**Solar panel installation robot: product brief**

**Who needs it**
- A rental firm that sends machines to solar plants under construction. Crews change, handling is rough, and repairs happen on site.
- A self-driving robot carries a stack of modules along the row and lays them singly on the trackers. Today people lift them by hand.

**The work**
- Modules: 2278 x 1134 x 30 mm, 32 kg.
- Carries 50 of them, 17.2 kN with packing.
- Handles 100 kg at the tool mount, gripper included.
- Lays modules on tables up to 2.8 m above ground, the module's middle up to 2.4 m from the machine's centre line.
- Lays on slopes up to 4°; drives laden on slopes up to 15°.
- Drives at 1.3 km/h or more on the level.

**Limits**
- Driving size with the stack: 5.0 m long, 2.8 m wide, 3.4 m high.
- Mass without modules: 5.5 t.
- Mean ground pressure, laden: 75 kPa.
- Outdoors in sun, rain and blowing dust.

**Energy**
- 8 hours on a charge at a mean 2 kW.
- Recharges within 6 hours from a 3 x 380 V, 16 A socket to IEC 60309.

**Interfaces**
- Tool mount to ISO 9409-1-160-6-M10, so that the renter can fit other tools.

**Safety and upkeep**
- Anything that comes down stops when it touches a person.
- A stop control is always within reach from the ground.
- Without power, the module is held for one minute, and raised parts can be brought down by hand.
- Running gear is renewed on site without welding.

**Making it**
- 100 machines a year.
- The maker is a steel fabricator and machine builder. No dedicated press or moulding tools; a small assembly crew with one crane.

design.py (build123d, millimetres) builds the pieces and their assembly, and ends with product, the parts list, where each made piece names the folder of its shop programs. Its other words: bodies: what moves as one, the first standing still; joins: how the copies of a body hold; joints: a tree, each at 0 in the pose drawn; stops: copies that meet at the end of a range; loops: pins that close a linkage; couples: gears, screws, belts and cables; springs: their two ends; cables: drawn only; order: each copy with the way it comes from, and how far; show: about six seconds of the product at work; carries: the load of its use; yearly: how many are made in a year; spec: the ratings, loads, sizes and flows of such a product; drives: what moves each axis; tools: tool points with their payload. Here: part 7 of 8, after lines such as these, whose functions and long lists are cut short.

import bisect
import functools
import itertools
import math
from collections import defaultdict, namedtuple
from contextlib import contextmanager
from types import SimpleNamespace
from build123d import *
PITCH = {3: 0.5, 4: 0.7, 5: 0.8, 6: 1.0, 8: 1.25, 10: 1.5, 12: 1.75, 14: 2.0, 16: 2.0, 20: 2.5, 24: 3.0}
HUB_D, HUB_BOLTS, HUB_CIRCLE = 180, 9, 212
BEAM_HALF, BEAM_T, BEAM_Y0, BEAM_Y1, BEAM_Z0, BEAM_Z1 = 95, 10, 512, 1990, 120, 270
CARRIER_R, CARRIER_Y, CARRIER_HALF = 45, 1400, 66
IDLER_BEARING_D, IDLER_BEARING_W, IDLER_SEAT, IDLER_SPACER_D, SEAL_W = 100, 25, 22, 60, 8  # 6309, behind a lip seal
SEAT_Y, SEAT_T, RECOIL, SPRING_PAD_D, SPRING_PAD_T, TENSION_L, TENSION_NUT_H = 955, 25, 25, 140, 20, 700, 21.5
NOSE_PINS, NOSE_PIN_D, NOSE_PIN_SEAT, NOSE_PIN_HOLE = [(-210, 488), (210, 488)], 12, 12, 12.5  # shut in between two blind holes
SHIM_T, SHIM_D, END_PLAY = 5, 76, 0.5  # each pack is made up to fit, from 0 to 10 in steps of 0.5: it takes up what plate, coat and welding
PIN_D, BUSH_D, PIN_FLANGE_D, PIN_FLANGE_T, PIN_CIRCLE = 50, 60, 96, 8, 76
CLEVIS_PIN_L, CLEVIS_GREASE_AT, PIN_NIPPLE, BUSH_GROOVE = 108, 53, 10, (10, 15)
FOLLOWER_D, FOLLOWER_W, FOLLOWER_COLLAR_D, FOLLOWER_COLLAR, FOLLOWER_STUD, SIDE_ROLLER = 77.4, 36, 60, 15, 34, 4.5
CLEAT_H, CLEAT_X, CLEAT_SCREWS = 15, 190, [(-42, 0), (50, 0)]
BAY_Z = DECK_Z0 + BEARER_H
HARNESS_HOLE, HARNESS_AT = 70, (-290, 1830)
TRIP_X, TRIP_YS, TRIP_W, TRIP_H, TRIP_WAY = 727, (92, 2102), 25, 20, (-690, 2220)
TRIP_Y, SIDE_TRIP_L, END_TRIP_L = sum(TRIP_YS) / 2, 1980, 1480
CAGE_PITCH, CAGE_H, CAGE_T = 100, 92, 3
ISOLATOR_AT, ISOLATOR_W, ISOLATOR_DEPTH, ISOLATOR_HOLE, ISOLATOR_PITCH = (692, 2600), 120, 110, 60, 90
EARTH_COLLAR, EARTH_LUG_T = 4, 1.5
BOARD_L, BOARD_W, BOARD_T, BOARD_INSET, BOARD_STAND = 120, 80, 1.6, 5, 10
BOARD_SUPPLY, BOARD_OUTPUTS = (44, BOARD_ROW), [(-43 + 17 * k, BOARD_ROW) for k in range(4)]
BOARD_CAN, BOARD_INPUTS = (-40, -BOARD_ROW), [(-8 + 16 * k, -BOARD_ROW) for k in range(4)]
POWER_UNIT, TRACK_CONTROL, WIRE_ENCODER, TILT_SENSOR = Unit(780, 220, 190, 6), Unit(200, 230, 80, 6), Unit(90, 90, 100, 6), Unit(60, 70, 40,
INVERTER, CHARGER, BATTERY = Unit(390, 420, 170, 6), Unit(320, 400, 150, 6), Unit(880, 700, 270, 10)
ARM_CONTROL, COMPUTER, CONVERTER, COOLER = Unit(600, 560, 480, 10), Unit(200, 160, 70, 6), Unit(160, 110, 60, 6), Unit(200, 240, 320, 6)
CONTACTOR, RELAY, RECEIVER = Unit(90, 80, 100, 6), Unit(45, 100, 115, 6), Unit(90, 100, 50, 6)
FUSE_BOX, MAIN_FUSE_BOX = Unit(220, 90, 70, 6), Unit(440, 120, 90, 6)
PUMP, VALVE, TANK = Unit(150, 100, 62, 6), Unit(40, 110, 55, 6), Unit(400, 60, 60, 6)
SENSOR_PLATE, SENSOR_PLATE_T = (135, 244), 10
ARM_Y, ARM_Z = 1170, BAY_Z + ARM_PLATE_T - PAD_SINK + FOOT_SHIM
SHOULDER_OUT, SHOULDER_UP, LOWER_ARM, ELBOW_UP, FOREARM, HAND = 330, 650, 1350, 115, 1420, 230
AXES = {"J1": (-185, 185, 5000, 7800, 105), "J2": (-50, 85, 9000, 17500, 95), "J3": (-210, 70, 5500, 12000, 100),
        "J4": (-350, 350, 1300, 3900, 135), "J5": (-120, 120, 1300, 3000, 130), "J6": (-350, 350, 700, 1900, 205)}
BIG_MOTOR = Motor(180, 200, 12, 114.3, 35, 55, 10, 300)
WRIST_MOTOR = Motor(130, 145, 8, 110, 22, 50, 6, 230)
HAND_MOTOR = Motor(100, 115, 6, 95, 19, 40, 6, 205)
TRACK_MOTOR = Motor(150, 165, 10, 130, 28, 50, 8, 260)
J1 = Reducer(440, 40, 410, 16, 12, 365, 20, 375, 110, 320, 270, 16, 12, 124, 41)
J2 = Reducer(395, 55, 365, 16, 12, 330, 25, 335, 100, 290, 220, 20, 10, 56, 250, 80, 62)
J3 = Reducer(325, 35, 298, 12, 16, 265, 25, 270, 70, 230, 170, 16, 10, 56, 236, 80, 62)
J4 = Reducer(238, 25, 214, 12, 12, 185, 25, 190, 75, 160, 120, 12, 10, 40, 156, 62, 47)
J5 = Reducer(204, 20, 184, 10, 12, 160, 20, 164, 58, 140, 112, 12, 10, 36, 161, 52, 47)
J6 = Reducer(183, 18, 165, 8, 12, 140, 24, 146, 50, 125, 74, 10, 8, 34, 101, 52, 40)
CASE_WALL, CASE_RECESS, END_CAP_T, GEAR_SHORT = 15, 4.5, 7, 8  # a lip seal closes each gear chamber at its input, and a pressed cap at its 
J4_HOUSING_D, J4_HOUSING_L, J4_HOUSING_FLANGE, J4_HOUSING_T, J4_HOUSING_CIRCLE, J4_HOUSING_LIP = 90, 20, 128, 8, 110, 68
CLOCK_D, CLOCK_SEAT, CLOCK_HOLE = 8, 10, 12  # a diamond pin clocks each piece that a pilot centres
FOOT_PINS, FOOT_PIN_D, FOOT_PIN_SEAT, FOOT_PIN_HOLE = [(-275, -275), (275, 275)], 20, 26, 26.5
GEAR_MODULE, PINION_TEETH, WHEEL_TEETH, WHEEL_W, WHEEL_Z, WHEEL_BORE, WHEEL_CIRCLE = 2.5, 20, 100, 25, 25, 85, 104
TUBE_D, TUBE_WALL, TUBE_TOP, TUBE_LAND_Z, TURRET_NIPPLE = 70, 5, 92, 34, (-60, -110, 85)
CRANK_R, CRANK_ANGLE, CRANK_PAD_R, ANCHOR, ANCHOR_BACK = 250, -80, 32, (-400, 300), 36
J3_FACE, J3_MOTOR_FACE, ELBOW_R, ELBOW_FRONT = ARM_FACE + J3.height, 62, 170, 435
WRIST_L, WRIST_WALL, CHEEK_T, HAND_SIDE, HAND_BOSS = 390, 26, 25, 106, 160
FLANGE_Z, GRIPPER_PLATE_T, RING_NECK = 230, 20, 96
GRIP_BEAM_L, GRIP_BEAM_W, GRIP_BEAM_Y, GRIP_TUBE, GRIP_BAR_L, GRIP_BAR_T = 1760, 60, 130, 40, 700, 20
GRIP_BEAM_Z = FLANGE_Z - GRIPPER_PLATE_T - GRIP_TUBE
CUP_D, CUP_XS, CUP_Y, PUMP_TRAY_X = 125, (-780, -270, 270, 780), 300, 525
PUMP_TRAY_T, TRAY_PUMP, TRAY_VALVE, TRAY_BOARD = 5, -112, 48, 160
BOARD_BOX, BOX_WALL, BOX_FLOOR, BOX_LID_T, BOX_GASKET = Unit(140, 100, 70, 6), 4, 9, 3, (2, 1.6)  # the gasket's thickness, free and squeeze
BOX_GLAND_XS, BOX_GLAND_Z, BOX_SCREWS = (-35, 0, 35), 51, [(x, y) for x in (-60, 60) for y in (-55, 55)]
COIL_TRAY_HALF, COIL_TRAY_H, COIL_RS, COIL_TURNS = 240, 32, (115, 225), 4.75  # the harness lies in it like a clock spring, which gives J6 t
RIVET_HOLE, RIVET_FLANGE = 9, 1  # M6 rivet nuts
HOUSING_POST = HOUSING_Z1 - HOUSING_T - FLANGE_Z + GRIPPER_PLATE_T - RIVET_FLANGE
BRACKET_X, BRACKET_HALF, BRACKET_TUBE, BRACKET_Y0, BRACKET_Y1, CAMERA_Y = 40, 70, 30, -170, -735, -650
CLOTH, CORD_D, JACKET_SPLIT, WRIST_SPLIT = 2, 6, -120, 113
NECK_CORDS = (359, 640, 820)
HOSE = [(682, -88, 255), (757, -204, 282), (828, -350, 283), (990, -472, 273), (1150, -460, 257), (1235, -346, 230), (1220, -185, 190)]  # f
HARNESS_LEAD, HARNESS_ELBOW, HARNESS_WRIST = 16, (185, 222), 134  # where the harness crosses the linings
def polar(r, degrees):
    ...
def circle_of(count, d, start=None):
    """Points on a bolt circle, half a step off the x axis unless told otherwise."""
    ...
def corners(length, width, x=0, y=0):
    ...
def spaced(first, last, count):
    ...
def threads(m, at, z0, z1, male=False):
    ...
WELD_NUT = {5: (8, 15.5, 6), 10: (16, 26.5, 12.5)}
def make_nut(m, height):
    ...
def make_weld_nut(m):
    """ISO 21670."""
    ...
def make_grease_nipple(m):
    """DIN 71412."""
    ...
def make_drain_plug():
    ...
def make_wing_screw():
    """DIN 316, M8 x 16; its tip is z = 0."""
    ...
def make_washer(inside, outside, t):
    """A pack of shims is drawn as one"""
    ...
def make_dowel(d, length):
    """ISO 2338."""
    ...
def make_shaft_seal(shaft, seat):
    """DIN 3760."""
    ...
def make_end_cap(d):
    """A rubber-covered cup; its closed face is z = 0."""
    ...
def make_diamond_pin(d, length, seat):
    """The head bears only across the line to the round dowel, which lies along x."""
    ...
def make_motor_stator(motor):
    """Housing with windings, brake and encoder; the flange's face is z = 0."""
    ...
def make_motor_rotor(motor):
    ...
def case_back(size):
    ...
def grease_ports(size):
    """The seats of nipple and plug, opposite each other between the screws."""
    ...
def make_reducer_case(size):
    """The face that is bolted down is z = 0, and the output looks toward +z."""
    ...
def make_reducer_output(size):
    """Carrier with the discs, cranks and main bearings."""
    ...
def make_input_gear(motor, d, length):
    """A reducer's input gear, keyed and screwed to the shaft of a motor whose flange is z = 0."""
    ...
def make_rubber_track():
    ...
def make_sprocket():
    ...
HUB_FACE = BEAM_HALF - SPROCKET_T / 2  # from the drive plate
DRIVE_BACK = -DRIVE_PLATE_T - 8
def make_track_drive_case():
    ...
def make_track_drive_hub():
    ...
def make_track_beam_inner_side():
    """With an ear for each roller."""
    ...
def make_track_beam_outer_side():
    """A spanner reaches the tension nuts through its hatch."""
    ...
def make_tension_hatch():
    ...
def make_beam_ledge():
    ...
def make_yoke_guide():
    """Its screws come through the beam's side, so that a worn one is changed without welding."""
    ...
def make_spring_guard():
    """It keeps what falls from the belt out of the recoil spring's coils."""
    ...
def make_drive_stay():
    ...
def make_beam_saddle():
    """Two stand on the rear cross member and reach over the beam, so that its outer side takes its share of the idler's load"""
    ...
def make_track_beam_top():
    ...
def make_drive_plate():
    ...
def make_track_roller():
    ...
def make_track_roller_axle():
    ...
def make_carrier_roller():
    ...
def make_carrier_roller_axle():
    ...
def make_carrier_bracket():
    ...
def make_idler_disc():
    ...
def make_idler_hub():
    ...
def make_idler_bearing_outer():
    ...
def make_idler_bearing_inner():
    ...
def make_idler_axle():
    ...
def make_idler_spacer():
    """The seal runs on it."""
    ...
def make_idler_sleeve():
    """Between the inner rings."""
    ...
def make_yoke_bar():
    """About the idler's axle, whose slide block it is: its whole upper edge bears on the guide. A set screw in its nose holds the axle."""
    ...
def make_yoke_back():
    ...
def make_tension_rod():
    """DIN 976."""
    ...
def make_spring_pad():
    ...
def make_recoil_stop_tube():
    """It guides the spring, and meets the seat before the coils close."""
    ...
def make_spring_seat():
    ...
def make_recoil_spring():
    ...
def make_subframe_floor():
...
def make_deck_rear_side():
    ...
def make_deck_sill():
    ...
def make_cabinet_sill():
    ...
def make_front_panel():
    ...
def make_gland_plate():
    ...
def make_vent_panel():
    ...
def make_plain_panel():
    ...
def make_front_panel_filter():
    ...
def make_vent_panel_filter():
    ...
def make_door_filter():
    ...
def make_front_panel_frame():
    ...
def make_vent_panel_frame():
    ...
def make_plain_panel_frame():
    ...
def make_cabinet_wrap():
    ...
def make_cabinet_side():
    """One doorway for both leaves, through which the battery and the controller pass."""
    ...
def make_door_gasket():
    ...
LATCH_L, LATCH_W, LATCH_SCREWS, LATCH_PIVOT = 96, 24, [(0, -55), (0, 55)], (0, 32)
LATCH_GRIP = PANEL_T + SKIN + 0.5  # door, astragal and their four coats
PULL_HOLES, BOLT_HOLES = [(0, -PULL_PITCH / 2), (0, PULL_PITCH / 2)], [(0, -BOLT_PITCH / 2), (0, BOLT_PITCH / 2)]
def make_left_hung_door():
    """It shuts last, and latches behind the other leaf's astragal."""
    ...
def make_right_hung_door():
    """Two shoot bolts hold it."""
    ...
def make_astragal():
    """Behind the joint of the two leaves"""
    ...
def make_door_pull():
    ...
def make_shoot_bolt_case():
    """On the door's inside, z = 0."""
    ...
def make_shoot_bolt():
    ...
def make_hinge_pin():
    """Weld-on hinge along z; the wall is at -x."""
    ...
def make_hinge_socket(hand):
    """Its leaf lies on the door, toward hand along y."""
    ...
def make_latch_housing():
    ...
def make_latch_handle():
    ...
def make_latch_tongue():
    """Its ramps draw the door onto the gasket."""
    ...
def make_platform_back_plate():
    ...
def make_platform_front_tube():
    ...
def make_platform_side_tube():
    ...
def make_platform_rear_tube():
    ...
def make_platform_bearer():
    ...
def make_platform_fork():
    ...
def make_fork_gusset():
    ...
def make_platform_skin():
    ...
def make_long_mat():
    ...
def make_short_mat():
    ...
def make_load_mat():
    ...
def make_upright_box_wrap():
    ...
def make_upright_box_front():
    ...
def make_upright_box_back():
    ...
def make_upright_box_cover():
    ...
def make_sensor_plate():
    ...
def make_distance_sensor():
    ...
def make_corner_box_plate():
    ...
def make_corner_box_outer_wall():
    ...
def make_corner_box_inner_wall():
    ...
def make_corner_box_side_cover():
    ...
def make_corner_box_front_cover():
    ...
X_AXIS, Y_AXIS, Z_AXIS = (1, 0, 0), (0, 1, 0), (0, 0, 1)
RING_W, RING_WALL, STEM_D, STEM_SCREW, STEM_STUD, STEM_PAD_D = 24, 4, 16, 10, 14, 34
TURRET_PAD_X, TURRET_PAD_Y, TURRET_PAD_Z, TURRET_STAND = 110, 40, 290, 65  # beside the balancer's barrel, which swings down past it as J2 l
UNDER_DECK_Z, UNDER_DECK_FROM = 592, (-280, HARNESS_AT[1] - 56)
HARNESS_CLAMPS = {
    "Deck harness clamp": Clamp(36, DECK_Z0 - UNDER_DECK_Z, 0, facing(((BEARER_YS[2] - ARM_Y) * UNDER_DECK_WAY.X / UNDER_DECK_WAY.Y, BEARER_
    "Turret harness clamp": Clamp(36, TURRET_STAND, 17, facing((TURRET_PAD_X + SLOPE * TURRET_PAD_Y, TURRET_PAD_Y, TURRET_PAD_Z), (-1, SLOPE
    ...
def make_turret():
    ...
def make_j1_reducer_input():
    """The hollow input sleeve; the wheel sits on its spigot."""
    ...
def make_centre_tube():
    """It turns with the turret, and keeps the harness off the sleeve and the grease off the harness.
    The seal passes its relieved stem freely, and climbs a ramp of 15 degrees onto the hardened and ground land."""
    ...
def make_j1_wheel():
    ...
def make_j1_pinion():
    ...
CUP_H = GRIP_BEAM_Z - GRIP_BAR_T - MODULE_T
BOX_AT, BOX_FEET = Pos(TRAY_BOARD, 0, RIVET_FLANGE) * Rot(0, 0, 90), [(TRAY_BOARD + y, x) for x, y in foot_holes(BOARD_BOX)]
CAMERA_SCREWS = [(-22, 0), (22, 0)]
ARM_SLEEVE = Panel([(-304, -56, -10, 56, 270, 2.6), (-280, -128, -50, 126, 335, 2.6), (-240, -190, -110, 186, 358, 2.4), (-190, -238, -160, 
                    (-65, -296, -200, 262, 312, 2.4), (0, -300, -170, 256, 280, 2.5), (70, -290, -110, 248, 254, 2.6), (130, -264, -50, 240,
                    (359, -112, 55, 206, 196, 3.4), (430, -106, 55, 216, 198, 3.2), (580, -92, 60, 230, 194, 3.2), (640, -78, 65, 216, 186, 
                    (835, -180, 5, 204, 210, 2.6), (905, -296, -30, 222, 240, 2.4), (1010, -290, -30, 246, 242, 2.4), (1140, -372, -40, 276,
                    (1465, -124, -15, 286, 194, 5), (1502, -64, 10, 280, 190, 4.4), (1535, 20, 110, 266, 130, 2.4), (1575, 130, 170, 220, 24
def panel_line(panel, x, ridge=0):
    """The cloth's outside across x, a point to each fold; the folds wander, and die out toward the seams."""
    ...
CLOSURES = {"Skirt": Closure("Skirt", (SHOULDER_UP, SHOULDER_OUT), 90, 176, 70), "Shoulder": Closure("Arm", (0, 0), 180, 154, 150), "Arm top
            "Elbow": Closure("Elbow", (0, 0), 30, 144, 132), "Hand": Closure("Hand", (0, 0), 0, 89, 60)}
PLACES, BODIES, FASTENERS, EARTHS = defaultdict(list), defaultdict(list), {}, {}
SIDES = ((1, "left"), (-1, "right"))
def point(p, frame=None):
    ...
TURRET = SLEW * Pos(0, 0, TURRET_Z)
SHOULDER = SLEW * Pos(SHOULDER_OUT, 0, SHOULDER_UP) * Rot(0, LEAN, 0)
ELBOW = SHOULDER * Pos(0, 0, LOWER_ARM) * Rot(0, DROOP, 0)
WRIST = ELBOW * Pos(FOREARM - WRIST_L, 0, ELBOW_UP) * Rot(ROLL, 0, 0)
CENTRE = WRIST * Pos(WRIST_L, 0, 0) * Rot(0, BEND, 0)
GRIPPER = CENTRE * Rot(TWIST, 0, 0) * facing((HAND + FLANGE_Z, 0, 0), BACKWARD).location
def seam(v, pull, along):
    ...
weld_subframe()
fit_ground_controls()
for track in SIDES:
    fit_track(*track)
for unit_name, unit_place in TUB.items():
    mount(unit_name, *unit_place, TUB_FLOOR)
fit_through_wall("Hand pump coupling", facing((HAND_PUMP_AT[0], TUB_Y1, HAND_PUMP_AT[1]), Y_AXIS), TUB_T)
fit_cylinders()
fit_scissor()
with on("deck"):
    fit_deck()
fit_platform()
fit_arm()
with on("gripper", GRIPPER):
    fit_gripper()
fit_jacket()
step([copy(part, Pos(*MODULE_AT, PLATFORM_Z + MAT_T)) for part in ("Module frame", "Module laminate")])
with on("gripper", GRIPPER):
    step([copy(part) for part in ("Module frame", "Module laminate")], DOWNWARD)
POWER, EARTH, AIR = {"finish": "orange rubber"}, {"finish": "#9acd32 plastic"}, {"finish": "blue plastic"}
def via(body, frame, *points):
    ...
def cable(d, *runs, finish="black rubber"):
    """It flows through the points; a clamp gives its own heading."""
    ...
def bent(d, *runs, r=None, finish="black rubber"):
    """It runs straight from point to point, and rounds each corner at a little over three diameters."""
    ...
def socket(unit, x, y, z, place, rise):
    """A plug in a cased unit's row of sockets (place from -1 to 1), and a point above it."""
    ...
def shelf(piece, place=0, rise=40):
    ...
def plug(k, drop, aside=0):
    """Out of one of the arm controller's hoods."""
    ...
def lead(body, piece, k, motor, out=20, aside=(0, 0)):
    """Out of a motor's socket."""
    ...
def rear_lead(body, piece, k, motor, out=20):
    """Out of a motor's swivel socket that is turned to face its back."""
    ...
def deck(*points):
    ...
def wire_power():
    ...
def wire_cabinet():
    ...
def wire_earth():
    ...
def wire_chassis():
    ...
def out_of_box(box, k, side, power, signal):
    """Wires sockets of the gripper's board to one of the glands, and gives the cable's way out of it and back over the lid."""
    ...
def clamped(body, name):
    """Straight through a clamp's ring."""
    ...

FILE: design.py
def wire_arm():
    up, forward = polar(CRANK_R, CRANK_ANGLE + HARNESS_LEAD)
    fork, root, (back, down) = (-86, 132, -103), ELBOW_FRONT, polar(*HARNESS_ELBOW)
    aside, hub = (point((rise, 0, TURRET_STAND), HARNESS_CLAMPS["Turret harness clamp"].seat.location) for rise in (-72, 30))
    to_turret = deck((-320, 1952, 1160), (-310, 1952, 940), (*HARNESS_AT, BAY_Z), (*UNDER_DECK_FROM, UNDER_DECK_Z)) + clamped("deck", "Deck harness clamp")
    to_turret += deck((0, ARM_Y, UNDER_DECK_Z)) + via("turret", TURRET, (0, 0, 0), (0, 0, TUBE_TOP + 13), aside) + clamped("turret", "Turret harness clamp") + via("turret", TURRET, hub)
    bent(36, deck(*plug(1, 75)), to_turret)
    bent(10, deck(*shelf("Converter", -1, 105), (-300, 1975, 1290)), to_turret, r=3.2 * 10, finish="red plastic")
    bent(16, via("turret", TURRET, hub), lead("turret", "Main motor stator", 0, BIG_MOTOR, 80)[::-1], **POWER)
    bent(16, via("turret", TURRET, hub, (95, 205, 370)), lead("turret", "Main motor stator", 1, BIG_MOTOR, 40)[::-1], **POWER)
    # Each joint has its slack in a loop: behind the shoulder for J2 (845 long, of which it takes up 575), in the elbow's hood for J3 (880, and 750), in the hose for J4, and behind the cheek for J5.
    cable(30, via("turret", TURRET, hub, (32, 42, 400), (-28, 62, 470), (-80, 140, 492), (-35, 234, 486), (61, 261, 483), (141, 204, 495), (142, 61, 522)),
          via("lower arm", SHOULDER, (forward, -40, up), (forward, -125, up), (-185, -185, 140), (-130, -152, 255), (-80, -146, 359), (-48, -146, 640), (-70, -150, 790), (-130, -190, 950)),
          clamped("lower arm", "Arm harness clamp"), via("lower arm", SHOULDER, (back - 15, -200, LOWER_ARM + down - 90), (back, -125, LOWER_ARM + down)),
          via("elbow", ELBOW, (-148, -38, -188), (-190, 0, -295), (-305, 25, -318), (-395, 62, -225), (-350, 118, -108), (-240, 140, -60)), clamped("elbow", "Elbow harness clamp"), via("elbow", ELBOW, fork))
    cable(16, via("elbow", ELBOW, fork, (-100, 200, -100), (-170, 270, -50), (-160, 318, 0)), lead("elbow", "Main motor stator", 2, BIG_MOTOR)[::-1], **POWER)
    cable(12, via("elbow", ELBOW, fork, (0, 170, -130), (190, 190, 0), (244, 170, ELBOW_UP)), lead("elbow", "Wrist motor stator", 0, WRIST_MOTOR, 50)[::-1], **POWER)
    hose = clamped("elbow", "Forearm hose clamp") + via("elbow", ELBOW, *HOSE[:-1]) + via("wrist", ELBOW, HOSE[-1]) + clamped("wrist", "Wrist hose clamp")
    cable(22, via("elbow", ELBOW, fork, (-40, 150, -150), (90, 190, -170), (170, 230, -60), (90, 260, 110), (130, 170, 175), (300, 124, 135), (root, 128, ELBOW_UP + 10),
                  (root + 50, 105, ELBOW_UP + 55), (root + 78, 50, ELBOW_UP + 106)), hose)
    cable(55, hose, finish="#4a4a4c rubber")
    bent(12, via("wrist", WRIST, (149, -48, 55)), rear_lead("wrist", "Wrist motor stator", 1, WRIST_MOTOR)[::-1], **POWER)
    to_hand = (hose[-1:] + via("wrist", WRIST, (172, 0, 74), (195, 55, 100), (218, 120, 70), (212, 136, 0), (212, 136, -55), (245, 136, -96), (280, 136, -62), (262, 136, 5), (280, 140, 78))
               + via("hand", CENTRE, (-HARNESS_WRIST, 112, 0), (-130, 60, 0)))
    cable(12, to_hand, via("hand", CENTRE, (-124, 5, 0), (-103, -26, 0)), rear_lead("hand", "Hand motor stator", 0, HAND_MOTOR)[::-1], **POWER)
    box = GRIPPER * Rot(0, 0, 180) * Pos(PUMP_TRAY_X, 0, GRIP_BEAM_Z) * BOX_AT
    count, z = round(8 * COIL_TURNS), FLANGE_Z + 17
    coil = [(*polar(r, 180 + 45 * (k - count)), z) for k, r in enumerate(spaced(*COIL_RS, count + 1))]
    to_tool = (to_hand + via("hand", CENTRE, (-90, 10, 75), (20, -45, 95), (100, -66, 80), (160, -70, 79))
               + via("gripper", GRIPPER, *coil, (-COIL_RS[1], -120, z), (-COIL_RS[1] + 3, -COIL_TRAY_HALF, z)))
    cable(8, to_tool, via("gripper", GRIPPER, (-265, -290, 255), (-335, -250, 255), (-560, -90, 255)), out_of_box(box, 2, 1, [BOARD_SUPPLY], BOARD_CAN)[::-1])
    cable(5, to_tool, via("gripper", GRIPPER, (-170, -300, 240), (-20, -310, 225), *[(BRACKET_X - 18, y, z) for y, z in ((-360, 198), (-480, 190), (CAMERA_Y + 85, 190), (CAMERA_Y + 55, 173), (CAMERA_Y + 13, 166))]))
    for k, (hand, _) in enumerate(SIDES):
        at = GRIPPER * Rot(0, 0, 90 - 90 * hand) * Pos(PUMP_TRAY_X, 0, GRIP_BEAM_Z)
        across = via("gripper", GRIPPER, (-595, 80, 240), (-560, 82, 200), (-500, 78, 188), (0, 78, 186), (280, 78, 188), (322, 68, 220), (345, 25, 248)) if hand > 0 else []
        parting = via("gripper", at, (TRAY_PUMP - 40, -10, 81) if hand > 0 else (TRAY_VALVE + 35, -40, 84))
        cable(8, out_of_box(box, 1 - (hand > 0), -1, BOARD_OUTPUTS[2 * k:2 * k + 2], BOARD_INPUTS[k]), across, parting)
        for unit, x, place in ((PUMP, TRAY_PUMP, 0), (VALVE, TRAY_VALVE, 0), (VALVE, TRAY_VALVE, 0.6)):
            bent(5, parting, via("gripper", at, *socket(unit, x, 0, RIVET_FLANGE, place, 80 - unit.height)[::-1]))
        cable(10, via("gripper", at, (TRAY_PUMP + PUMP.length / 2, 20, 30), (TRAY_VALVE - VALVE.length / 2, 20, 30)), **AIR)
        tank = (TANK.length / 2 - 50 - PUMP_TRAY_X, TANK.width / 2 - GRIP_BEAM_Y, -TANK.height / 2)
        cable(10, via("gripper", at, (TRAY_VALVE - VALVE.length / 2, -25, 30), (-5, -45, 28), (-50, -68, 22), (-255, -68, 14), (-320, -55, -15), (tank[0], tank[1] + 30, tank[2]), tank), **AIR)
        for x, y in itertools.product(CUP_XS[2:], (-CUP_Y, CUP_Y)):
            x, side = x - PUMP_TRAY_X, math.copysign(1, y)
            cable(10, via("gripper", at, (TRAY_VALVE + x / 40, side * VALVE.width / 2, 30), (TRAY_VALVE + x / 30, side * 85, 48), (TRAY_VALVE + x / 3, side * 170, 66), (x, y - side * 35, 72), (x, y, 45), (x, y, 24)), **AIR)


def tie_neck():
    frame = SHOULDER * seam(JACKET_SPLIT - 4.5, -1, Z_AXIS).location
    for x in NECK_CORDS:
        line = panel_line(ARM_SLEEVE, x)
        mid = (line[0] + line[-1]) / 2
        round_ = [tuple(p + (p - mid).normalized() * (4 if p.Z else 7)) for p in line]
        behind = [(x, mid.Y + (p.Y - mid.Y) * part, -6) for p, part in ((line[-1], 0.96), (line[0], 0.96))]
        cable(CORD_D, via("lower arm", frame, *round_, *behind, round_[0]), finish="black fabric")


wire_power()
wire_cabinet()
wire_earth()
wire_chassis()
wire_arm()
tie_neck()

# ---------------------------------------------------------------- materials and bought parts

S355, SHEET, IRON, ALLOY = "structural steel S355", "steel DC01", "ductile iron", "aluminium 6061-T6"
GREEN, WHITE, BLACK, GREY, CREAM, ARM_PAINT = (f"{colour} paint" for colour in ("#6fb52c", "#dcdfe1", "#1c1c1e", "#c9cdd1", "#e4dfd0", "#e8691e"))
JACKET = "#ee9a5e fabric"

# The deck's two lift rails take the subframe's green
MADE = [
    (S355, GREEN, ["Subframe floor", "Subframe side", "Cross member", "Nose plate", "Nose cheek", "Rest pad", "Lift rail", "Pivot lug", "Cylinder lug", "Subframe wing", "Wing gusset", "End gusset", "Wing tail",
                   "Control panel", "Stop plate", "Prop bar", "Prop holder", "Torque tube", "Inner scissor arm", "Pivot boss", "Roller boss", "Inner tie tube", "Scissor web", "Outer scissor arm", "Outer tie tube"]),
    (S355, BLACK, ["Track beam inner side", "Track beam outer side", "Track beam top", "Beam ledge", "Yoke guide", "Drive plate", "Drive stay", "Beam saddle", "Spring seat", "Carrier bracket", "Spring guard", "Tension hatch",
                   "Idler hub", "Idler disc", "Yoke back", "Yoke bar"]),
    (S355, WHITE, ["Deck floor", "Deck beam", "Deck bearer", "Outrigger", "Deck lug", "Arm plate", "Bay tray", "Rear tray", "Counterweight", "Isolator well", "Isolator seat", "Well collar", "Battery tray", "Cabinet shelf", "Hood rib", "Deck sill", "Cabinet sill",
                   "Front panel frame", "Vent panel frame", "Plain panel frame", "Platform back plate", "Platform fork", "Platform bearer", "Platform front tube", "Platform side tube", "Platform rear tube", "Fork gusset", "Platform skin"]),
    (SHEET, WHITE, ["Deck hood", "Deck front side", "Deck rear side", "Cabinet wrap", "Cabinet side", "Front panel", "Gland plate", "Vent panel", "Plain panel", "Left hung door", "Right hung door",
                    "Seam strip", "Astragal", "Upright box wrap", "Upright box front", "Upright box back", "Upright box cover", "Corner box plate", "Corner box outer wall", "Corner box inner wall",
                    "Corner box side cover", "Corner box front cover"]),
    (SHEET, ARM_PAINT, ["Shoulder cap", "Elbow cap", "Belt guard"]),
    (S355, "zinc steel", ["Idler sleeve", "Spring pad", "Recoil stop tube", "Pin keeper", "Sensor plate", "Stud washer", "Pulley washer", "J5 motor plate"]),
    ("steel C45", BLACK, ["Sprocket"]),
    ("steel C45", "blackened steel", ["Idler axle", "Idler spacer", "Centre tube", "J4 shaft", "J4 bearing housing", "Tool flange", "Centring ring"]),
    ("alloy steel 42CrMo4", "blackened steel", ["Pivot pin", "Clevis pin", "Prop pin", "Anchor stud", "Crank stud", "J1 wheel", "J1 pinion"]),
    ("spring steel", BLACK, ["Recoil spring"]),
    ("phosphor bronze", "bronze", ["Pivot bush"]),
    (IRON, ARM_PAINT, ["Arm base", "Turret", "Lower arm", "Elbow housing", "Hand"]),
    ("aluminium A356", ARM_PAINT, ["Forearm", "Wrist housing"]),
    (ALLOY, "aluminium", ["Lidar roof", "Gripper plate", "Gripper beam", "Gripper cross bar", "Pump tray"]),
    (ALLOY, CREAM, ["Bracket tube", "Bracket rail", "Bracket cheek", "Bracket web"]),
    ("aluminium 5052-H32", GREY, ["Left gripper housing", "Right gripper housing", "Upper housing end", "Lower housing end"]),
    ("aluminium 5052-H32", "aluminium", ["Coil tray"]),
    ("rubber EPDM", "#55565a rubber", ["Long mat", "Short mat", "Load mat"]),
    ("felt", "white fabric", ["Front panel filter", "Vent panel filter", "Door filter"]),
    ("fabric", JACKET, ["Skirt back", "Skirt front", "Skirt lining", "Arm sleeve", "Arm lining", "Elbow hood", "Elbow lining", "Forearm right sleeve", "Forearm left sleeve",
                        "Cheek hood", "Cheek lining", "Wrist sleeve", "Hand hood", "Hand lining"]),
    ("FR4", "green board", ["IO board"]),
]


def sold(name, material, finish, **parts):
    """One bought unit; each part gives its grams and its threads."""
    return {piece.replace("_", " "): {"bought": name, "material": material, "finish": finish, "grams": part[0], **({"threads": sum(part[1:], [])} if part[1:] else {})} for piece, part in parts.items()}


def servo(name, motor, rating, stator, rotor):
    return sold(f"AC servo motor {rating}, with 24 V holding brake and absolute encoder", "steel", "black paint",
                **{f"{name} motor stator": [stator], f"{name} motor rotor": [rotor, threads(8, AXIS, motor.shaft_l - 22, motor.shaft_l)]})


def reducer(name, size, case, output, gear, case_threads=(), gear_threads=()):
    holes = [] if size == J5 else [threads(size.out_screw, circle_of(size.out_screws, size.out_circle), size.height - 2 * size.out_screw, size.height)]
    ports = [{"male": False, "d": 6, "pitch": PITCH[6], "from": point((0, 0, -8), port), "to": point((0, 0, 0), port)} for port in grease_ports(size)]
    return sold(f"cycloidal reducer {size.ratio}:1, {AXES[name][2]} N m, with main bearings, output seal and O-rings", "steel", "steel",
                **{f"{name} reducer case": [case, ports, *case_threads], f"{name} reducer output": [output, *holes], f"{name} reducer input": [gear, *gear_threads]})


def spacer(piece, m, length, material, grams):
    return sold(f"hexagon spacer M{m} x {length}, male and female", material, material, **{piece: [grams, threads(m, AXIS, -2 * m, 0, True), threads(m, AXIS, length - min(2 * m, length - 2), length)]})


def roller(name, piece, half, shell, axle):
    return sold(name, "steel", BLACK, **{piece: [shell], piece + " axle": [axle, threads(16, AXIS, half - 30, half), threads(16, AXIS, -half, 30 - half)]})


def trip_edge(piece, length):
    return sold(f"safety edge {TRIP_W} x {TRIP_H} x {length}, 24 V, two break channels, on an aluminium rail, ISO 13856-2", "aluminium", "black rubber", **{piece: [length // 2, threads(5, trip_screws(length), -8, 0)]})


AXIS = [(0, 0)]
NECK = [{"male": True, "d": 22, "pitch": 1.5, "from": [0, 0, -12], "to": [0, 0, 0]}]
J5_INPUT_END = -CHEEK_T - WRIST_MOTOR.shaft_l

BOUGHT = {
    **sold("rubber track 300 x 72 x 61, steel cord", "rubber NR", "black rubber", Rubber_track=[92000]),
    **sold("planetary track drive gearbox 150:1, 4400 N m", "steel", BLACK, Track_drive_case=[22000, threads(10, circle_of(4, TRACK_MOTOR.circle), DRIVE_BACK, DRIVE_BACK + 22)],
           Track_drive_hub=[17000, threads(14, circle_of(HUB_BOLTS, HUB_CIRCLE), HUB_FACE - 22, HUB_FACE)], Track_drive_sun=[1500]),
    **servo("Track", TRACK_MOTOR, "48 V 3.5 kW, 17 N m at standstill, 3500 rpm at most", 14000, 5000),
    **roller("sealed double-flange track roller 110", "Track roller", BEAM_HALF - BEAM_T, 5000, 900),
    **roller("sealed carrier roller 90", "Carrier roller", CARRIER_HALF, 1500, 500),
    **sold("sealed ball bearing 6309-2RS C3", "steel", "steel", Idler_bearing_outer=[520], Idler_bearing_inner=[310]),
    **sold("radial shaft seal 60 x 100 x 8", "rubber NBR", "black rubber", Idler_seal=[60]),
    **sold(f"threaded rod M24 x {TENSION_L}, 10.9, DIN 976", "steel", "zinc steel", Tension_rod=[2080, threads(24, AXIS, 0, TENSION_L, True)]),
    **sold("combined mast roller 77.4 x 36, with side roller, on an M24 stud", "steel", "steel", Cam_follower=[1650, threads(24, AXIS, -FOLLOWER_STUD, 0, True)]),
    **sold("pack of ten hardened shim washers 50 x 76 x 0.5", "steel", "steel", Pivot_shim=[100]), **sold("pack of ten shim washers 24 x 60 x 0.5", "steel", "steel", Roller_shim=[90]),
    **sold("laminated shim 26 x 80 x 5, peeled in layers of 0.05", "stainless steel 304", "steel", Foot_shim=[105]),
    **sold("single-acting hydraulic cylinder 100/60, 200 bar, with normally closed 24 V 20 W solenoid load-holding valve, cable override and lowering throttle", "steel", BLACK, Lift_cylinder_barrel=[20000], Lift_cylinder_rod=[18000]),
    **sold("wing screw M8 x 16, DIN 316", "stainless steel 304", "steel", Wing_screw=[25, threads(8, AXIS, 0, 16, True)]),
    **sold("hydraulic power unit 48 V 3 kW, 130 bar, with CAN motor controller, filled 15 l tank, two ports on one gallery, relief and proportional lowering valves", "steel", BLACK, Hydraulic_unit=[50000]),
    **sold("hydraulic quick coupling with check valve and cap, on an M22 bulkhead", "steel", "zinc steel", Hand_pump_coupling=[180, NECK]),
    **sold("motor controller 48 V 200 A, CAN, with safe torque off", "aluminium", "aluminium", Track_controller=[3500]),
    **sold("draw-wire encoder 24 V, 2.5 m, CAN", "aluminium", "aluminium", Wire_encoder=[900]),
    **sold("two-axis inclinometer 24 V, CAN, safety rated", "aluminium", "aluminium", Tilt_sensor=[250]),

    **sold("lithium iron phosphate battery 48 V 400 Ah, with protection board on CAN, thermistors and fuse", "steel", "dark grey paint", Battery=[230000]),
    **sold("inverter 48 V to 3 x 400 V, 15 kW, with fan", "aluminium", "aluminium", Inverter=[42000]),
    **sold("charger 3 x 380 V to 48 V, 100 A, with fan and drive interlock contacts", "aluminium", "aluminium", Charger=[16000]),
    **sold("six-axis robot controller 3 x 400 V, with servo drives and safe torque off", "steel", "dark grey paint", Arm_controller=[75000]),
    **sold("fanless edge computer 24 V 60 W", "aluminium", "black paint", Computer=[2400]),
    **sold("converter 48 V to 24 V, 40 A, with fused outputs", "aluminium", "aluminium", Converter=[1300]),
    **sold("contactor 48 V 500 A, 24 V coil, with precharge relay", "PA6-GF30", "black plastic", Contactor=[800]),
    **sold("configurable safety relay 24 V, four two-channel inputs, three outputs", "PA6-GF30", "yellow plastic", Safety_relay=[350]),
    **sold("two-pole battery isolator 48 V 500 A, lockable", "PA6-GF30", "red plastic", Isolator=[2200, threads(6, corners(ISOLATOR_PITCH, ISOLATOR_PITCH), -12, 0)]),
    **sold("insulation monitor for 3 x 400 V IT, 24 V supply", "PA6-GF30", "light grey plastic", Insulation_monitor=[350]),
    **sold("radio remote control receiver 24 V, CAN, with two-channel stop output", "PA6-GF30", "yellow plastic", Radio_receiver=[450]),
    **sold("puck antenna for remote control and WLAN, on an M22 neck", "PC", "black plastic", Radio_antenna=[150, NECK]),
    **sold("key switch off, manual, automatic, 22 mm, IP69K front and back", "PA6", "black plastic", Key_switch=[60, NECK]),
    **sold("reset button, one make contact, 22 mm, IP69K front and back", "PA6", "blue plastic", Reset_button=[40, NECK]),
    **sold("emergency lowering knob, spring return, for three pull cables, on an M22 neck", "stainless steel 304", "red plastic", Lowering_knob=[150, NECK]),
    **trip_edge("Side trip edge", SIDE_TRIP_L), **trip_edge("End trip edge", END_TRIP_L),
    **sold("Ethernet panel socket IP67, 22 mm, with cap", "PA6", "black plastic", Service_socket=[40, NECK]),
    **sold("fuse box 48 V 300 A, with bolt-down fuses and minus bar", "PA6-GF30", "black plastic", Fuse_box=[1300]),
    **sold("fuse box 48 V 500 A, with two plus bars, bolt-down fuses and minus bar", "PA6-GF30", "black plastic", Main_fuse_box=[3500]),
    **sold("cabinet cooler 48 V 400 W, with fan and duct", "steel", "light grey paint", Cooler=[11000]),
    **sold("emergency stop button, two break contacts, 22 mm, IP69K front and back", "PA6", "red plastic", Stop_button=[60, NECK]),
    **sold("LED beacon 24 V 3 W", "PC", "#f0a020 plastic", Beacon=[200, NECK]),
    **sold("charging inlet 3 x 380 V 16 A with earth pin, IEC 60309, with cap", "PA6", "red plastic", Charge_socket=[250]),
    **sold("cable gland M22 x 1.5", "PA6", "light grey plastic", Cable_gland=[15, NECK]),
    **sold("cable grommet 20 x 3", "rubber EPDM", "black rubber", Floor_grommet=[3]), **sold("cable grommet 70 x 3", "rubber EPDM", "black rubber", Harness_grommet=[15]),
    **sold("cable grommet 40 x 40", "rubber EPDM", "black rubber", Nose_grommet=[25]), **sold("cable grommet 20 x 6", "rubber EPDM", "black rubber", Wall_grommet=[4]),
    **sold("two-part cable cleat 19, 19, 10 and 6, lined, for welding", "steel", "black paint", Cable_cleat=[300, threads(6, CLEAT_SCREWS, 0, CLEAT_H)], Cleat_cap=[300]),
    **sold("earth stud M6 for welding", "stainless steel 304", "steel", Earth_stud=[14, threads(6, AXIS, EARTH_COLLAR, EARTH_COLLAR + 9, True)]),
    **sold("ring terminal 6 mm2, M6", "copper", "tin", Earth_lug=[3]),
    **{f"Weld nut M{m}": {"bought": f"flanged weld nut M{m}, ISO 21670", "material": "steel", "finish": "steel", "threads": threads(m, AXIS, 0, height)} for m, (*_, height) in WELD_NUT.items()},
    **sold("rivet nut M6", "stainless steel 304", "steel", Rivet_nut=[4, threads(6, AXIS, -13, -4)]),
    **sold("grease nipple M6, DIN 71412", "steel", "zinc steel", Grease_nipple=[3, threads(6, AXIS, -6, 0, True)]),
    **sold("grease nipple M10, DIN 71412", "steel", "zinc steel", Pin_nipple=[8, threads(PIN_NIPPLE, AXIS, -6, 0, True)]),
    **sold("radial shaft seal 70 x 85 x 8", "rubber NBR", "black rubber", Shaft_seal=[30]),
    **{f"Input seal {size.input}": {"bought": f"radial shaft seal {size.input} x {size.seal} x {SEAL_W}, FKM", "material": "rubber FKM", "finish": "black rubber", "grams": size.seal // 2} for size in (J2, J4, J5, J6)},
    **{f"End cap {size.cap}": {"bought": f"gearbox end cap {size.cap} x {END_CAP_T}", "material": "rubber NBR", "finish": "black rubber", "grams": size.cap // 3} for size in (J2, J4, J6)},
    **sold("bonded sealing washer M8", "steel", "zinc steel", Bonded_seal=[1]),
    **sold("screw plug M6 with sealing ring", "steel", "zinc steel", Drain_plug=[4, threads(6, AXIS, -6, 0, True)]),
    **sold("ball bearing 6009-2RZ, greased for life", "steel", "steel", J4_bearing_outer=[150], J4_bearing_inner=[95]),
    **sold("ball bearing 6205, 25 x 52 x 15", "steel", "steel", Pulley_bearing_outer=[80], Pulley_bearing_inner=[50]),
    **sold("ball bearing 6204, 20 x 47 x 14", "steel", "steel", Tip_bearing_outer=[65], Tip_bearing_inner=[40]),
    "Circlip": {"bought": "circlip DIN 471, 20 x 1.2", "material": "spring steel", "finish": "blackened steel", "flexible": True},
    **{name: {"bought": f"hinged, rubber-lined clamp {clamp.d} on a stand-off of {clamp.stand}, " + (f"with M{STEM_SCREW} stud and lock nut" if clamp.thread else "for welding"), "material": "steel", "finish": "zinc steel",
              **({"threads": threads(STEM_SCREW, AXIS, -STEM_STUD, 0, True)} if clamp.thread else {})} for name, clamp in HARNESS_CLAMPS.items()},
    **sold("lock nut M22 x 1.5", "brass", "nickel", Panel_nut=[10, [{"male": False, "d": 22, "pitch": 1.5, "from": [0, 0, 0], "to": [0, 0, 5]}]]),
    **sold("dome lidar 24 V 7 W, Ethernet", "aluminium", "aluminium", Dome_lidar=[265, threads(4, LIDAR_SCREWS, 0, 8)]),
    **sold("16-line lidar 24 V 10 W, Ethernet", "aluminium", "black paint", Drum_lidar=[850, threads(4, LIDAR_SCREWS, 0, 8)]),
    **sold("laser distance sensor 24 V, 20 to 300 mm, class 1", "stainless steel 304", "steel", Distance_sensor=[180, threads(8, AXIS, 1 - SENSOR_PLATE_T, 0, True)]),
    **sold("depth camera 3 W, powered over Ethernet", "aluminium", "aluminium", Depth_camera=[115, threads(4, CAMERA_SCREWS, -8, 0)]),
    **spacer("Cage post", 6, CAGE_H, "stainless steel 304", 60), **spacer("Housing post", 6, HOUSING_POST, "aluminium", 10), **spacer("Board spacer", 3, BOARD_STAND, "brass", 2),
    **sold("weld-on hinge pin 12 x 56", "steel", WHITE, Hinge_pin=[35]),
    **sold("weld-on hinge socket 12, left", "steel", WHITE, Left_hinge_socket=[35]), **sold("weld-on hinge socket 12, right", "steel", WHITE, Right_hinge_socket=[35]),
    **sold("swing-handle quarter-turn latch with detent and key lock", "zinc", "black paint", Latch_housing=[130, threads(4, LATCH_SCREWS, 0, 4)], Latch_handle=[80, threads(5, AXIS, -LATCH_GRIP - 2.8, 4)]),
    **sold("bow handle 96, M4", "stainless steel 304", "steel", Door_pull=[90, threads(4, PULL_HOLES, 0, 10)]),
    **sold("shoot bolt 8 x 60 with friction spring and detent", "zinc", "zinc steel", Shoot_bolt_case=[90, threads(4, BOLT_HOLES, 0, 6)], Shoot_bolt=[25]),
    **sold("self-adhesive EPDM foam strip 12 x 5", "foam", "black rubber", Door_gasket=[30]),
    **{f"{side.title()} edge trim": {"bought": "EPDM edge trim 6 x 16 for 2 sheet, with adhesive in its channel", "material": "rubber EPDM", "finish": "black rubber"} for _, side in SIDES},
    **sold("latch cam 42", "steel", "zinc steel", Latch_tongue=[25]),
    **servo("Main", BIG_MOTOR, "400 V 6 kW, 44 N m at standstill, 4000 rpm at most", 21000, 8000),
    **servo("Wrist", WRIST_MOTOR, "400 V 2.5 kW, 11 N m at standstill, 4000 rpm at most", 9000, 3000),
    **servo("Hand", HAND_MOTOR, "400 V 2 kW, 9 N m at standstill, 4000 rpm at most", 5500, 2000),
    **reducer("J1", J1, 36000, 42000, 6000, gear_threads=[threads(8, circle_of(6, WHEEL_CIRCLE), -WHEEL_Z, 18 - WHEEL_Z)]), **reducer("J2", J2, 38000, 56000, 2000),
    **reducer("J3", J3, 16000, 28000, 2500), **reducer("J4", J4, 8000, 13000, 1200, [threads(6, circle_of(4, J4_HOUSING_CIRCLE), case_back(J4), case_back(J4) + 11)]),
    **reducer("J5", J5, 5000, 8000, 490, gear_threads=[threads(8, AXIS, J5_INPUT_END, J5_INPUT_END + 22)]),
    **reducer("J6", J6, 3500, 5000, 300, [threads(6, circle_of(4, HAND_MOTOR.circle), case_back(J6), case_back(J6) + 11)]),
    **sold("diamond locating pin 16 x 40, hardened", "steel", "steel", Diamond_pin=[50]), **sold("diamond locating pin 20 x 60, hardened", "steel", "steel", Foot_diamond_pin=[120]),
    **sold("diamond locating pin 8 x 20, hardened", "steel", "steel", Clocking_pin=[7]), **sold("diamond locating pin 12 x 24, hardened", "steel", "steel", Platform_diamond_pin=[18]),
    **sold("gas balancer 56/30, pulling, with 1.5 l accumulator jacket, 18 to 25 kN", "steel", BLACK, Balancer_barrel=[12000], Balancer_rod=[2800]),
    **sold("spherical plain bearing GE 40 UK-2RS, hard chrome on PTFE, sealed, maintenance-free", "steel", "steel", Eye_bearing_outer=[150], Eye_bearing_inner=[160]),
    **sold("toothed pulley 28-8M-30, keyed", "steel", "blackened steel", Belt_pulley=[850]),
    **sold("toothed belt 736-8M-30", "rubber CR", "black rubber", Toothed_belt=[110]),
    **sold("diaphragm vacuum pump 24 V 90 W, with intake filter", "aluminium", "aluminium", Vacuum_pump=[2000]),
    **sold("vacuum valve 24 V 5 W, with check valve and pressure switch", "aluminium", "black paint", Vacuum_valve=[400]),
    **sold("vacuum reservoir 1.1 l", "aluminium", "aluminium", Vacuum_tank=[700]),
    **sold("die-cast enclosure 140 x 100 x 75, IP66, with breather membrane", "aluminium", "light grey paint",
           Board_box=[800, threads(3, board_holes(), BOX_FLOOR - 7, BOX_FLOOR), threads(4, BOX_SCREWS, BOARD_BOX.height + BOX_GASKET[1] - 10, BOARD_BOX.height + BOX_GASKET[1])]),
    **sold("lid of the IP66 enclosure 140 x 100", "aluminium", "light grey paint", Board_box_lid=[115]),
    **sold("gasket of the IP66 enclosure 140 x 100, self-adhesive", "rubber EPDM", "black rubber", Board_box_gasket=[4]),
    **sold("bellows suction cup 125 on a sprung M16 stem", "aluminium", "black rubber", Suction_cup=[420, threads(16, AXIS, CUP_H, CUP_H + GRIP_BAR_T + 24, True)]),
    **{f"{name} cord": {"bought": "polyester cord 6", "material": "cord", "finish": "black fabric"} for name in ("Skirt", "Arm", "Elbow", "Cheek", "Hand")},
    **{f"{name} closure": {"bought": "hook-and-loop tape, both halves", "material": "fabric", "finish": JACKET} for name in CLOSURES},
    "Forearm strap": {"bought": "polyester webbing 18 x 2", "material": "fabric", "finish": "black fabric"},
    "Module frame": {"bought": "photovoltaic module 2278 x 1134 x 30", "material": "aluminium", "finish": "aluminium", "grams": 3000, "prop": True},
    "Module laminate": {"bought": "photovoltaic module 2278 x 1134 x 30", "material": "glass", "finish": "#3a3c4a paint", "grams": 29000, "prop": True},
    "Foot bolt": {"bought": "ISO4017 M24x70"}, "Tension nut": {"bought": "ISO4032 M24"}, "Nut M16": {"bought": "ISO4032 M16"}, "Nut M6": {"bought": "ISO4032 M6"}, "Nut M5": {"bought": "ISO4032 M5"},
    "Foot dowel": {"bought": "ISO2338 20x60"}, "Reducer dowel": {"bought": "ISO2338 16x40"}, "Platform dowel": {"bought": "ISO2338 12x24"}, "Flange dowel": {"bought": "ISO2338 10x30"},
    **FASTENERS,
}


def copies(piece, shape):
    return [at * shape for at in PLACES[piece]]


if __name__ == "__main__":
    assembly = Compound(children=[
        *copies("Subframe floor", make_subframe_floor()),  # Subframe floor
        *copies("Subframe side", make_subframe_side()),  # Subframe side
        *copies("Cross member", make_cross_member()),  # Cross member
        *copies("Nose plate", make_nose_plate()),  # Nose plate
        *copies("Nose cheek", make_nose_cheek()),  # Nose cheek
        *copies("Lift rail", make_lift_rail()),  # Lift rail
        *copies("Pivot lug", make_pivot_lug()),  # Pivot lug
        *copies("Cylinder lug", make_cylinder_lug()),  # Cylinder lug
        *copies("Drive stay", make_drive_stay()),  # Drive stay
        *copies("Beam saddle", make_beam_saddle()),  # Beam saddle
        *copies("Track beam top", make_track_beam_top()),  # Track beam top
        *copies("Track beam inner side", make_track_beam_inner_side()),  # Track beam inner side
        *copies("Track beam outer side", make_track_beam_outer_side()),  # Track beam outer side
        *copies("Beam ledge", make_beam_ledge()),  # Beam ledge
        *copies("Yoke guide", make_yoke_guide()),  # Yoke guide
        *copies("Spring guard", make_spring_guard()),  # Spring guard
        *copies("Drive plate", make_drive_plate()),  # Drive plate
        *copies("Spring seat", make_spring_seat()),  # Spring seat
        *copies("Carrier bracket", make_carrier_bracket()),  # Carrier bracket
        *copies("Subframe wing", make_subframe_wing()),  # Subframe wing
        *copies("Wing gusset", make_wing_gusset()),  # Wing gusset
        *copies("End gusset", make_end_gusset()),  # End gusset
        *copies("Wing tail", make_wing_tail()),  # Wing tail
        *copies("Control panel", make_control_panel()),  # Control panel
        *copies("Stop plate", make_stop_plate()),  # Stop plate
        *copies("Prop bar", make_prop_bar()),  # Prop bar
        *copies("Prop holder", make_prop_holder()),  # Prop holder
        *copies("Prop pin", make_prop_pin()),  # Prop pin
        *copies("Wing screw", make_wing_screw()),  # Wing screw
        *copies("Wall grommet", make_wall_grommet()),  # Wall grommet
        *copies("Lowering knob", make_lowering_knob()),  # Lowering knob
        *copies("Rest pad", make_rest_pad()),  # Rest pad
        *copies("Platform dowel", make_dowel(NOSE_PIN_D, 2 * NOSE_PIN_SEAT)),  # Platform dowel
        *copies("Platform diamond pin", make_diamond_pin(NOSE_PIN_D, 2 * NOSE_PIN_SEAT, NOSE_PIN_SEAT)),  # Platform diamond pin
        *copies("Earth stud", make_earth_stud()),  # Earth stud
        *copies("Earth lug", make_earth_lug()),  # Earth lug
        *copies("Nut M6", make_nut(6, 5.2)),  # Nut M6
        *copies("Track drive case", make_track_drive_case()),  # Track drive case
        *copies("Track drive hub", make_track_drive_hub()),  # Track drive hub
        *copies("Track motor stator", make_motor_stator(TRACK_MOTOR)),  # Track motor stator
        *copies("Track motor rotor", make_motor_rotor(TRACK_MOTOR)),  # Track motor rotor
        *copies("Track drive sun", make_input_gear(TRACK_MOTOR, 44, 150 - DRIVE_BACK)),  # Track drive sun
        *copies("Bonded seal", make_washer(8.2, 14, 1)),  # Bonded seal
        *copies("Sprocket", make_sprocket()),  # Sprocket
        *copies("Spring pad", make_spring_pad()),  # Spring pad
        *copies("Recoil stop tube", make_recoil_stop_tube()),  # Recoil stop tube
        *copies("Recoil spring", make_recoil_spring()),  # Recoil spring
        *copies("Tension rod", make_tension_rod()),  # Tension rod
        *copies("Tension nut", make_nut(24, TENSION_NUT_H)),  # Tension nut
        *copies("Idler hub", make_idler_hub()),  # Idler hub
        *copies("Idler disc", make_idler_disc()),  # Idler disc
        *copies("Idler bearing outer", make_idler_bearing_outer()),  # Idler bearing outer
        *copies("Idler bearing inner", make_idler_bearing_inner()),  # Idler bearing inner
        *copies("Idler seal", make_shaft_seal(IDLER_SPACER_D, IDLER_BEARING_D)),  # Idler seal
        *copies("Idler spacer", make_idler_spacer()),  # Idler spacer
        *copies("Idler sleeve", make_idler_sleeve()),  # Idler sleeve
        *copies("Yoke back", make_yoke_back()),  # Yoke back
        *copies("Yoke bar", make_yoke_bar()),  # Yoke bar
        *copies("Idler axle", make_idler_axle()),  # Idler axle
        *copies("Tension hatch", make_tension_hatch()),  # Tension hatch
        *copies("Track roller axle", make_track_roller_axle()),  # Track roller axle
        *copies("Track roller", make_track_roller()),  # Track roller
        *copies("Carrier roller axle", make_carrier_roller_axle()),  # Carrier roller axle
        *copies("Carrier roller", make_carrier_roller()),  # Carrier roller
        *copies("Rubber track", make_rubber_track()),  # Rubber track
        *copies("Track controller", make_cased_unit(TRACK_CONTROL)),  # Track controller
        *copies("Hydraulic unit", make_hydraulic_unit()),  # Hydraulic unit
        *copies("Fuse box", make_cased_unit(FUSE_BOX)),  # Fuse box
        *copies("Wire encoder", make_cased_unit(WIRE_ENCODER)),  # Wire encoder
        *copies("Tilt sensor", make_cased_unit(TILT_SENSOR)),  # Tilt sensor
        *copies("Hand pump coupling", make_hand_pump_coupling()),  # Hand pump coupling
        *copies("Panel nut", make_panel_nut()),  # Panel nut
        *copies("Lift cylinder barrel", make_lift_cylinder_barrel()),  # Lift cylinder barrel
        *copies("Lift cylinder rod", make_lift_cylinder_rod()),  # Lift cylinder rod
        *copies("Clevis pin", make_clevis_pin()),  # Clevis pin
        *copies("Grease nipple", make_grease_nipple(6)),  # Grease nipple
        *copies("Pin nipple", make_grease_nipple(PIN_NIPPLE)),  # Pin nipple
        *copies("Pivot shim", make_washer(PIN_D + 0.3, SHIM_D, SHIM_T)),  # Pivot shim
        *copies("Roller shim", make_washer(24.3, FOLLOWER_COLLAR_D, SHIM_T)),  # Roller shim
        *copies("Torque tube", make_torque_tube()),  # Torque tube
        *copies("Inner scissor arm", make_inner_scissor_arm()),  # Inner scissor arm
        *copies("Pivot boss", make_pivot_boss()),  # Pivot boss
        *copies("Roller boss", make_roller_boss()),  # Roller boss
        *copies("Inner tie tube", make_inner_tie_tube()),  # Inner tie tube
        *copies("Cable cleat", make_cable_cleat()),  # Cable cleat
        *copies("Scissor web", make_scissor_web()),  # Scissor web
        *copies("Outer tie tube", make_outer_tie_tube()),  # Outer tie tube
        *copies("Outer scissor arm", make_outer_scissor_arm()),  # Outer scissor arm
        *copies("Pivot bush", make_pivot_bush()),  # Pivot bush
        *copies("Cam follower", make_cam_follower()),  # Cam follower
        *copies("Pivot pin", make_pivot_pin()),  # Pivot pin
        *copies("Pin keeper", make_pin_keeper()),  # Pin keeper
        *copies("Cleat cap", make_cleat_cap()),  # Cleat cap
        *copies("Deck floor", make_deck_floor()),  # Deck floor
        *copies("Isolator well", make_isolator_well()),  # Isolator well
        *copies("Isolator seat", make_isolator_seat()),  # Isolator seat
        *copies("Deck beam", make_deck_beam()),  # Deck beam
        *copies("Deck bearer", make_deck_bearer()),  # Deck bearer
        *copies("Outrigger", make_outrigger()),  # Outrigger
        *copies("Deck lug", make_deck_lug()),  # Deck lug
        *copies("Arm plate", make_arm_plate()),  # Arm plate
        *copies("Bay tray", make_bay_tray()),  # Bay tray
        *copies("Rear tray", make_rear_tray()),  # Rear tray
        *copies("Counterweight", make_counterweight()),  # Counterweight
        *copies("Battery tray", make_battery_tray()),  # Battery tray
        *copies("Harness grommet", make_harness_grommet()),  # Harness grommet
        *copies("Foot dowel", make_dowel(FOOT_PIN_D, 60)),  # Foot dowel
        *copies("Foot diamond pin", make_diamond_pin(FOOT_PIN_D, 60, FOOT_PIN_SEAT)),  # Foot diamond pin
        *copies("Floor grommet", make_floor_grommet()),  # Floor grommet
        *copies("Side trip edge", make_trip_edge(SIDE_TRIP_L)),  # Side trip edge
        *copies("End trip edge", make_trip_edge(END_TRIP_L)),  # End trip edge
        *copies("Dome lidar", make_dome_lidar()),  # Dome lidar
        *copies("Cage post", make_spacer(6, CAGE_H)),  # Cage post
        *copies("Lidar roof", make_lidar_roof()),  # Lidar roof
        *copies("Inverter", make_cased_unit(INVERTER)),  # Inverter
        *copies("Charger", make_cased_unit(CHARGER)),  # Charger
        *copies("Battery", make_battery()),  # Battery
        *copies("Cabinet shelf", make_cabinet_shelf()),  # Cabinet shelf
        *copies("Weld nut M10", make_weld_nut(10)),  # Weld nut M10
        *copies("Arm controller", make_arm_controller()),  # Arm controller
        *copies("Computer", make_cased_unit(COMPUTER)),  # Computer
        *copies("Converter", make_cased_unit(CONVERTER)),  # Converter
        *copies("Contactor", make_cased_unit(CONTACTOR)),  # Contactor
        *copies("Safety relay", make_cased_unit(RELAY)),  # Safety relay
        *copies("Insulation monitor", make_cased_unit(RELAY)),  # Insulation monitor
        *copies("Radio receiver", make_cased_unit(RECEIVER)),  # Radio receiver
        *copies("Main fuse box", make_cased_unit(MAIN_FUSE_BOX)),  # Main fuse box
        *copies("Cooler", make_cooler()),  # Cooler
        *copies("Board spacer", make_spacer(3, BOARD_STAND)),  # Board spacer
        *copies("IO board", make_io_board()),  # IO board
        *copies("Deck hood", make_deck_hood()),  # Deck hood
        *copies("Well collar", make_well_collar()),  # Well collar
        *copies("Front panel frame", make_front_panel_frame()),  # Front panel frame
        *copies("Hood rib", make_hood_rib()),  # Hood rib
        *copies("Deck front side", make_deck_front_side()),  # Deck front side
        *copies("Deck rear side", make_deck_rear_side()),  # Deck rear side
        *copies("Vent panel frame", make_vent_panel_frame()),  # Vent panel frame
        *copies("Plain panel frame", make_plain_panel_frame()),  # Plain panel frame
        *copies("Seam strip", make_seam_strip()),  # Seam strip
        *copies("Deck sill", make_deck_sill()),  # Deck sill
        *copies("Stop button", make_stop_button()),  # Stop button
        *copies("Cabinet wrap", make_cabinet_wrap()),  # Cabinet wrap
        *copies("Cabinet side", make_cabinet_side()),  # Cabinet side
        *copies("Cabinet sill", make_cabinet_sill()),  # Cabinet sill
        *copies("Hinge pin", make_hinge_pin()),  # Hinge pin
        *copies("Door gasket", make_door_gasket()),  # Door gasket
        *copies("Service socket", make_service_socket()),  # Service socket
        *copies("Drum lidar", make_drum_lidar()),  # Drum lidar
        *copies("Beacon", make_beacon()),  # Beacon
        *copies("Key switch", make_key_switch()),  # Key switch
        *copies("Reset button", make_reset_button()),  # Reset button
        *copies("Radio antenna", make_radio_antenna()),  # Radio antenna
        *copies("Isolator", make_isolator()),  # Isolator
        *copies("Charge socket", make_charge_socket()),  # Charge socket
        *copies("Nut M5", make_nut(5, 4.7)),  # Nut M5
        *copies("Right hung door", make_right_hung_door()),  # Right hung door
        *copies("Right hinge socket", make_hinge_socket(-1)),  # Right hinge socket
        *copies("Astragal", make_astragal()),  # Astragal
        *copies("Door filter", make_door_filter()),  # Door filter
        *copies("Door pull", make_door_pull()),  # Door pull
        *copies("Shoot bolt case", make_shoot_bolt_case()),  # Shoot bolt case
        *copies("Shoot bolt", make_shoot_bolt()),  # Shoot bolt
        *copies("Left hung door", make_left_hung_door()),  # Left hung door
        *copies("Left hinge socket", make_hinge_socket(1)),  # Left hinge socket
        *copies("Latch housing", make_latch_housing()),  # Latch housing
        *copies("Latch handle", make_latch_handle()),  # Latch handle
        *copies("Latch tongue", make_latch_tongue()),  # Latch tongue
        *copies("Front panel", make_front_panel()),  # Front panel
        *copies("Gland plate", make_gland_plate()),  # Gland plate
        *copies("Front panel filter", make_front_panel_filter()),  # Front panel filter
        *copies("Cable gland", make_cable_gland()),  # Cable gland
        *copies("Vent panel", make_vent_panel()),  # Vent panel
        *copies("Vent panel filter", make_vent_panel_filter()),  # Vent panel filter
        *copies("Plain panel", make_plain_panel()),  # Plain panel
        *copies("Platform back plate", make_platform_back_plate()),  # Platform back plate
        *copies("Platform fork", make_platform_fork()),  # Platform fork
        *copies("Platform bearer", make_platform_bearer()),  # Platform bearer
        *copies("Platform front tube", make_platform_front_tube()),  # Platform front tube
        *copies("Fork gusset", make_fork_gusset()),  # Fork gusset
        *copies("Platform side tube", make_platform_side_tube()),  # Platform side tube
        *copies("Platform rear tube", make_platform_rear_tube()),  # Platform rear tube
        *copies("Platform skin", make_platform_skin()),  # Platform skin
        *copies("Upright box wrap", make_upright_box_wrap()),  # Upright box wrap
        *copies("Upright box front", make_upright_box_front()),  # Upright box front
        *copies("Weld nut M5", make_weld_nut(5)),  # Weld nut M5
        *copies("Upright box back", make_upright_box_back()),  # Upright box back
        *copies("Corner box plate", make_corner_box_plate()),  # Corner box plate
        *copies("Corner box outer wall", make_corner_box_outer_wall()),  # Corner box outer wall
        *copies("Corner box inner wall", make_corner_box_inner_wall()),  # Corner box inner wall
        *copies("Nose grommet", make_nose_grommet()),  # Nose grommet
        *copies("Upright box cover", make_upright_box_cover()),  # Upright box cover
        *copies("Sensor plate", make_sensor_plate()),  # Sensor plate
        *copies("Distance sensor", make_distance_sensor()),  # Distance sensor
        *copies("Corner box side cover", make_corner_box_side_cover()),  # Corner box side cover
        *copies("Corner box front cover", make_corner_box_front_cover()),  # Corner box front cover
        *copies("Long mat", make_long_mat()),  # Long mat
        *copies("Short mat", make_short_mat()),  # Short mat
        *copies("Load mat", make_load_mat()),  # Load mat
        *copies("Turret", make_turret()),  # Turret
        *copies("Centre tube", make_centre_tube()),  # Centre tube
        *copies("J1 reducer input", make_j1_reducer_input()),  # J1 reducer input
        *copies("J1 reducer case", make_reducer_case(J1)),  # J1 reducer case
        *copies("J1 reducer output", make_reducer_output(J1)),  # J1 reducer output
        *copies("Clocking pin", make_diamond_pin(CLOCK_D, 2 * CLOCK_SEAT, CLOCK_SEAT)),  # Clocking pin

        *copies("J1 wheel", make_j1_wheel()),  # J1 wheel
        *copies("Shaft seal", make_shaft_seal(TUBE_D, WHEEL_BORE)),  # Shaft seal
        *copies("Input seal 56", make_shaft_seal(J2.input, J2.seal)),  # Input seal 56
        *copies("Input seal 40", make_shaft_seal(J4.input, J4.seal)),  # Input seal 40
        *copies("Input seal 36", make_shaft_seal(J5.input, J5.seal)),  # Input seal 36
        *copies("Input seal 34", make_shaft_seal(J6.input, J6.seal)),  # Input seal 34
        *copies("End cap 62", make_end_cap(J2.cap)),  # End cap 62
        *copies("End cap 47", make_end_cap(J4.cap)),  # End cap 47
        *copies("End cap 40", make_end_cap(J6.cap)),  # End cap 40
        *copies("Drain plug", make_drain_plug()),  # Drain plug
        *copies("Main motor stator", make_motor_stator(BIG_MOTOR)),  # Main motor stator
        *copies("Main motor rotor", make_motor_rotor(BIG_MOTOR)),  # Main motor rotor
        *copies("J1 pinion", make_j1_pinion()),  # J1 pinion
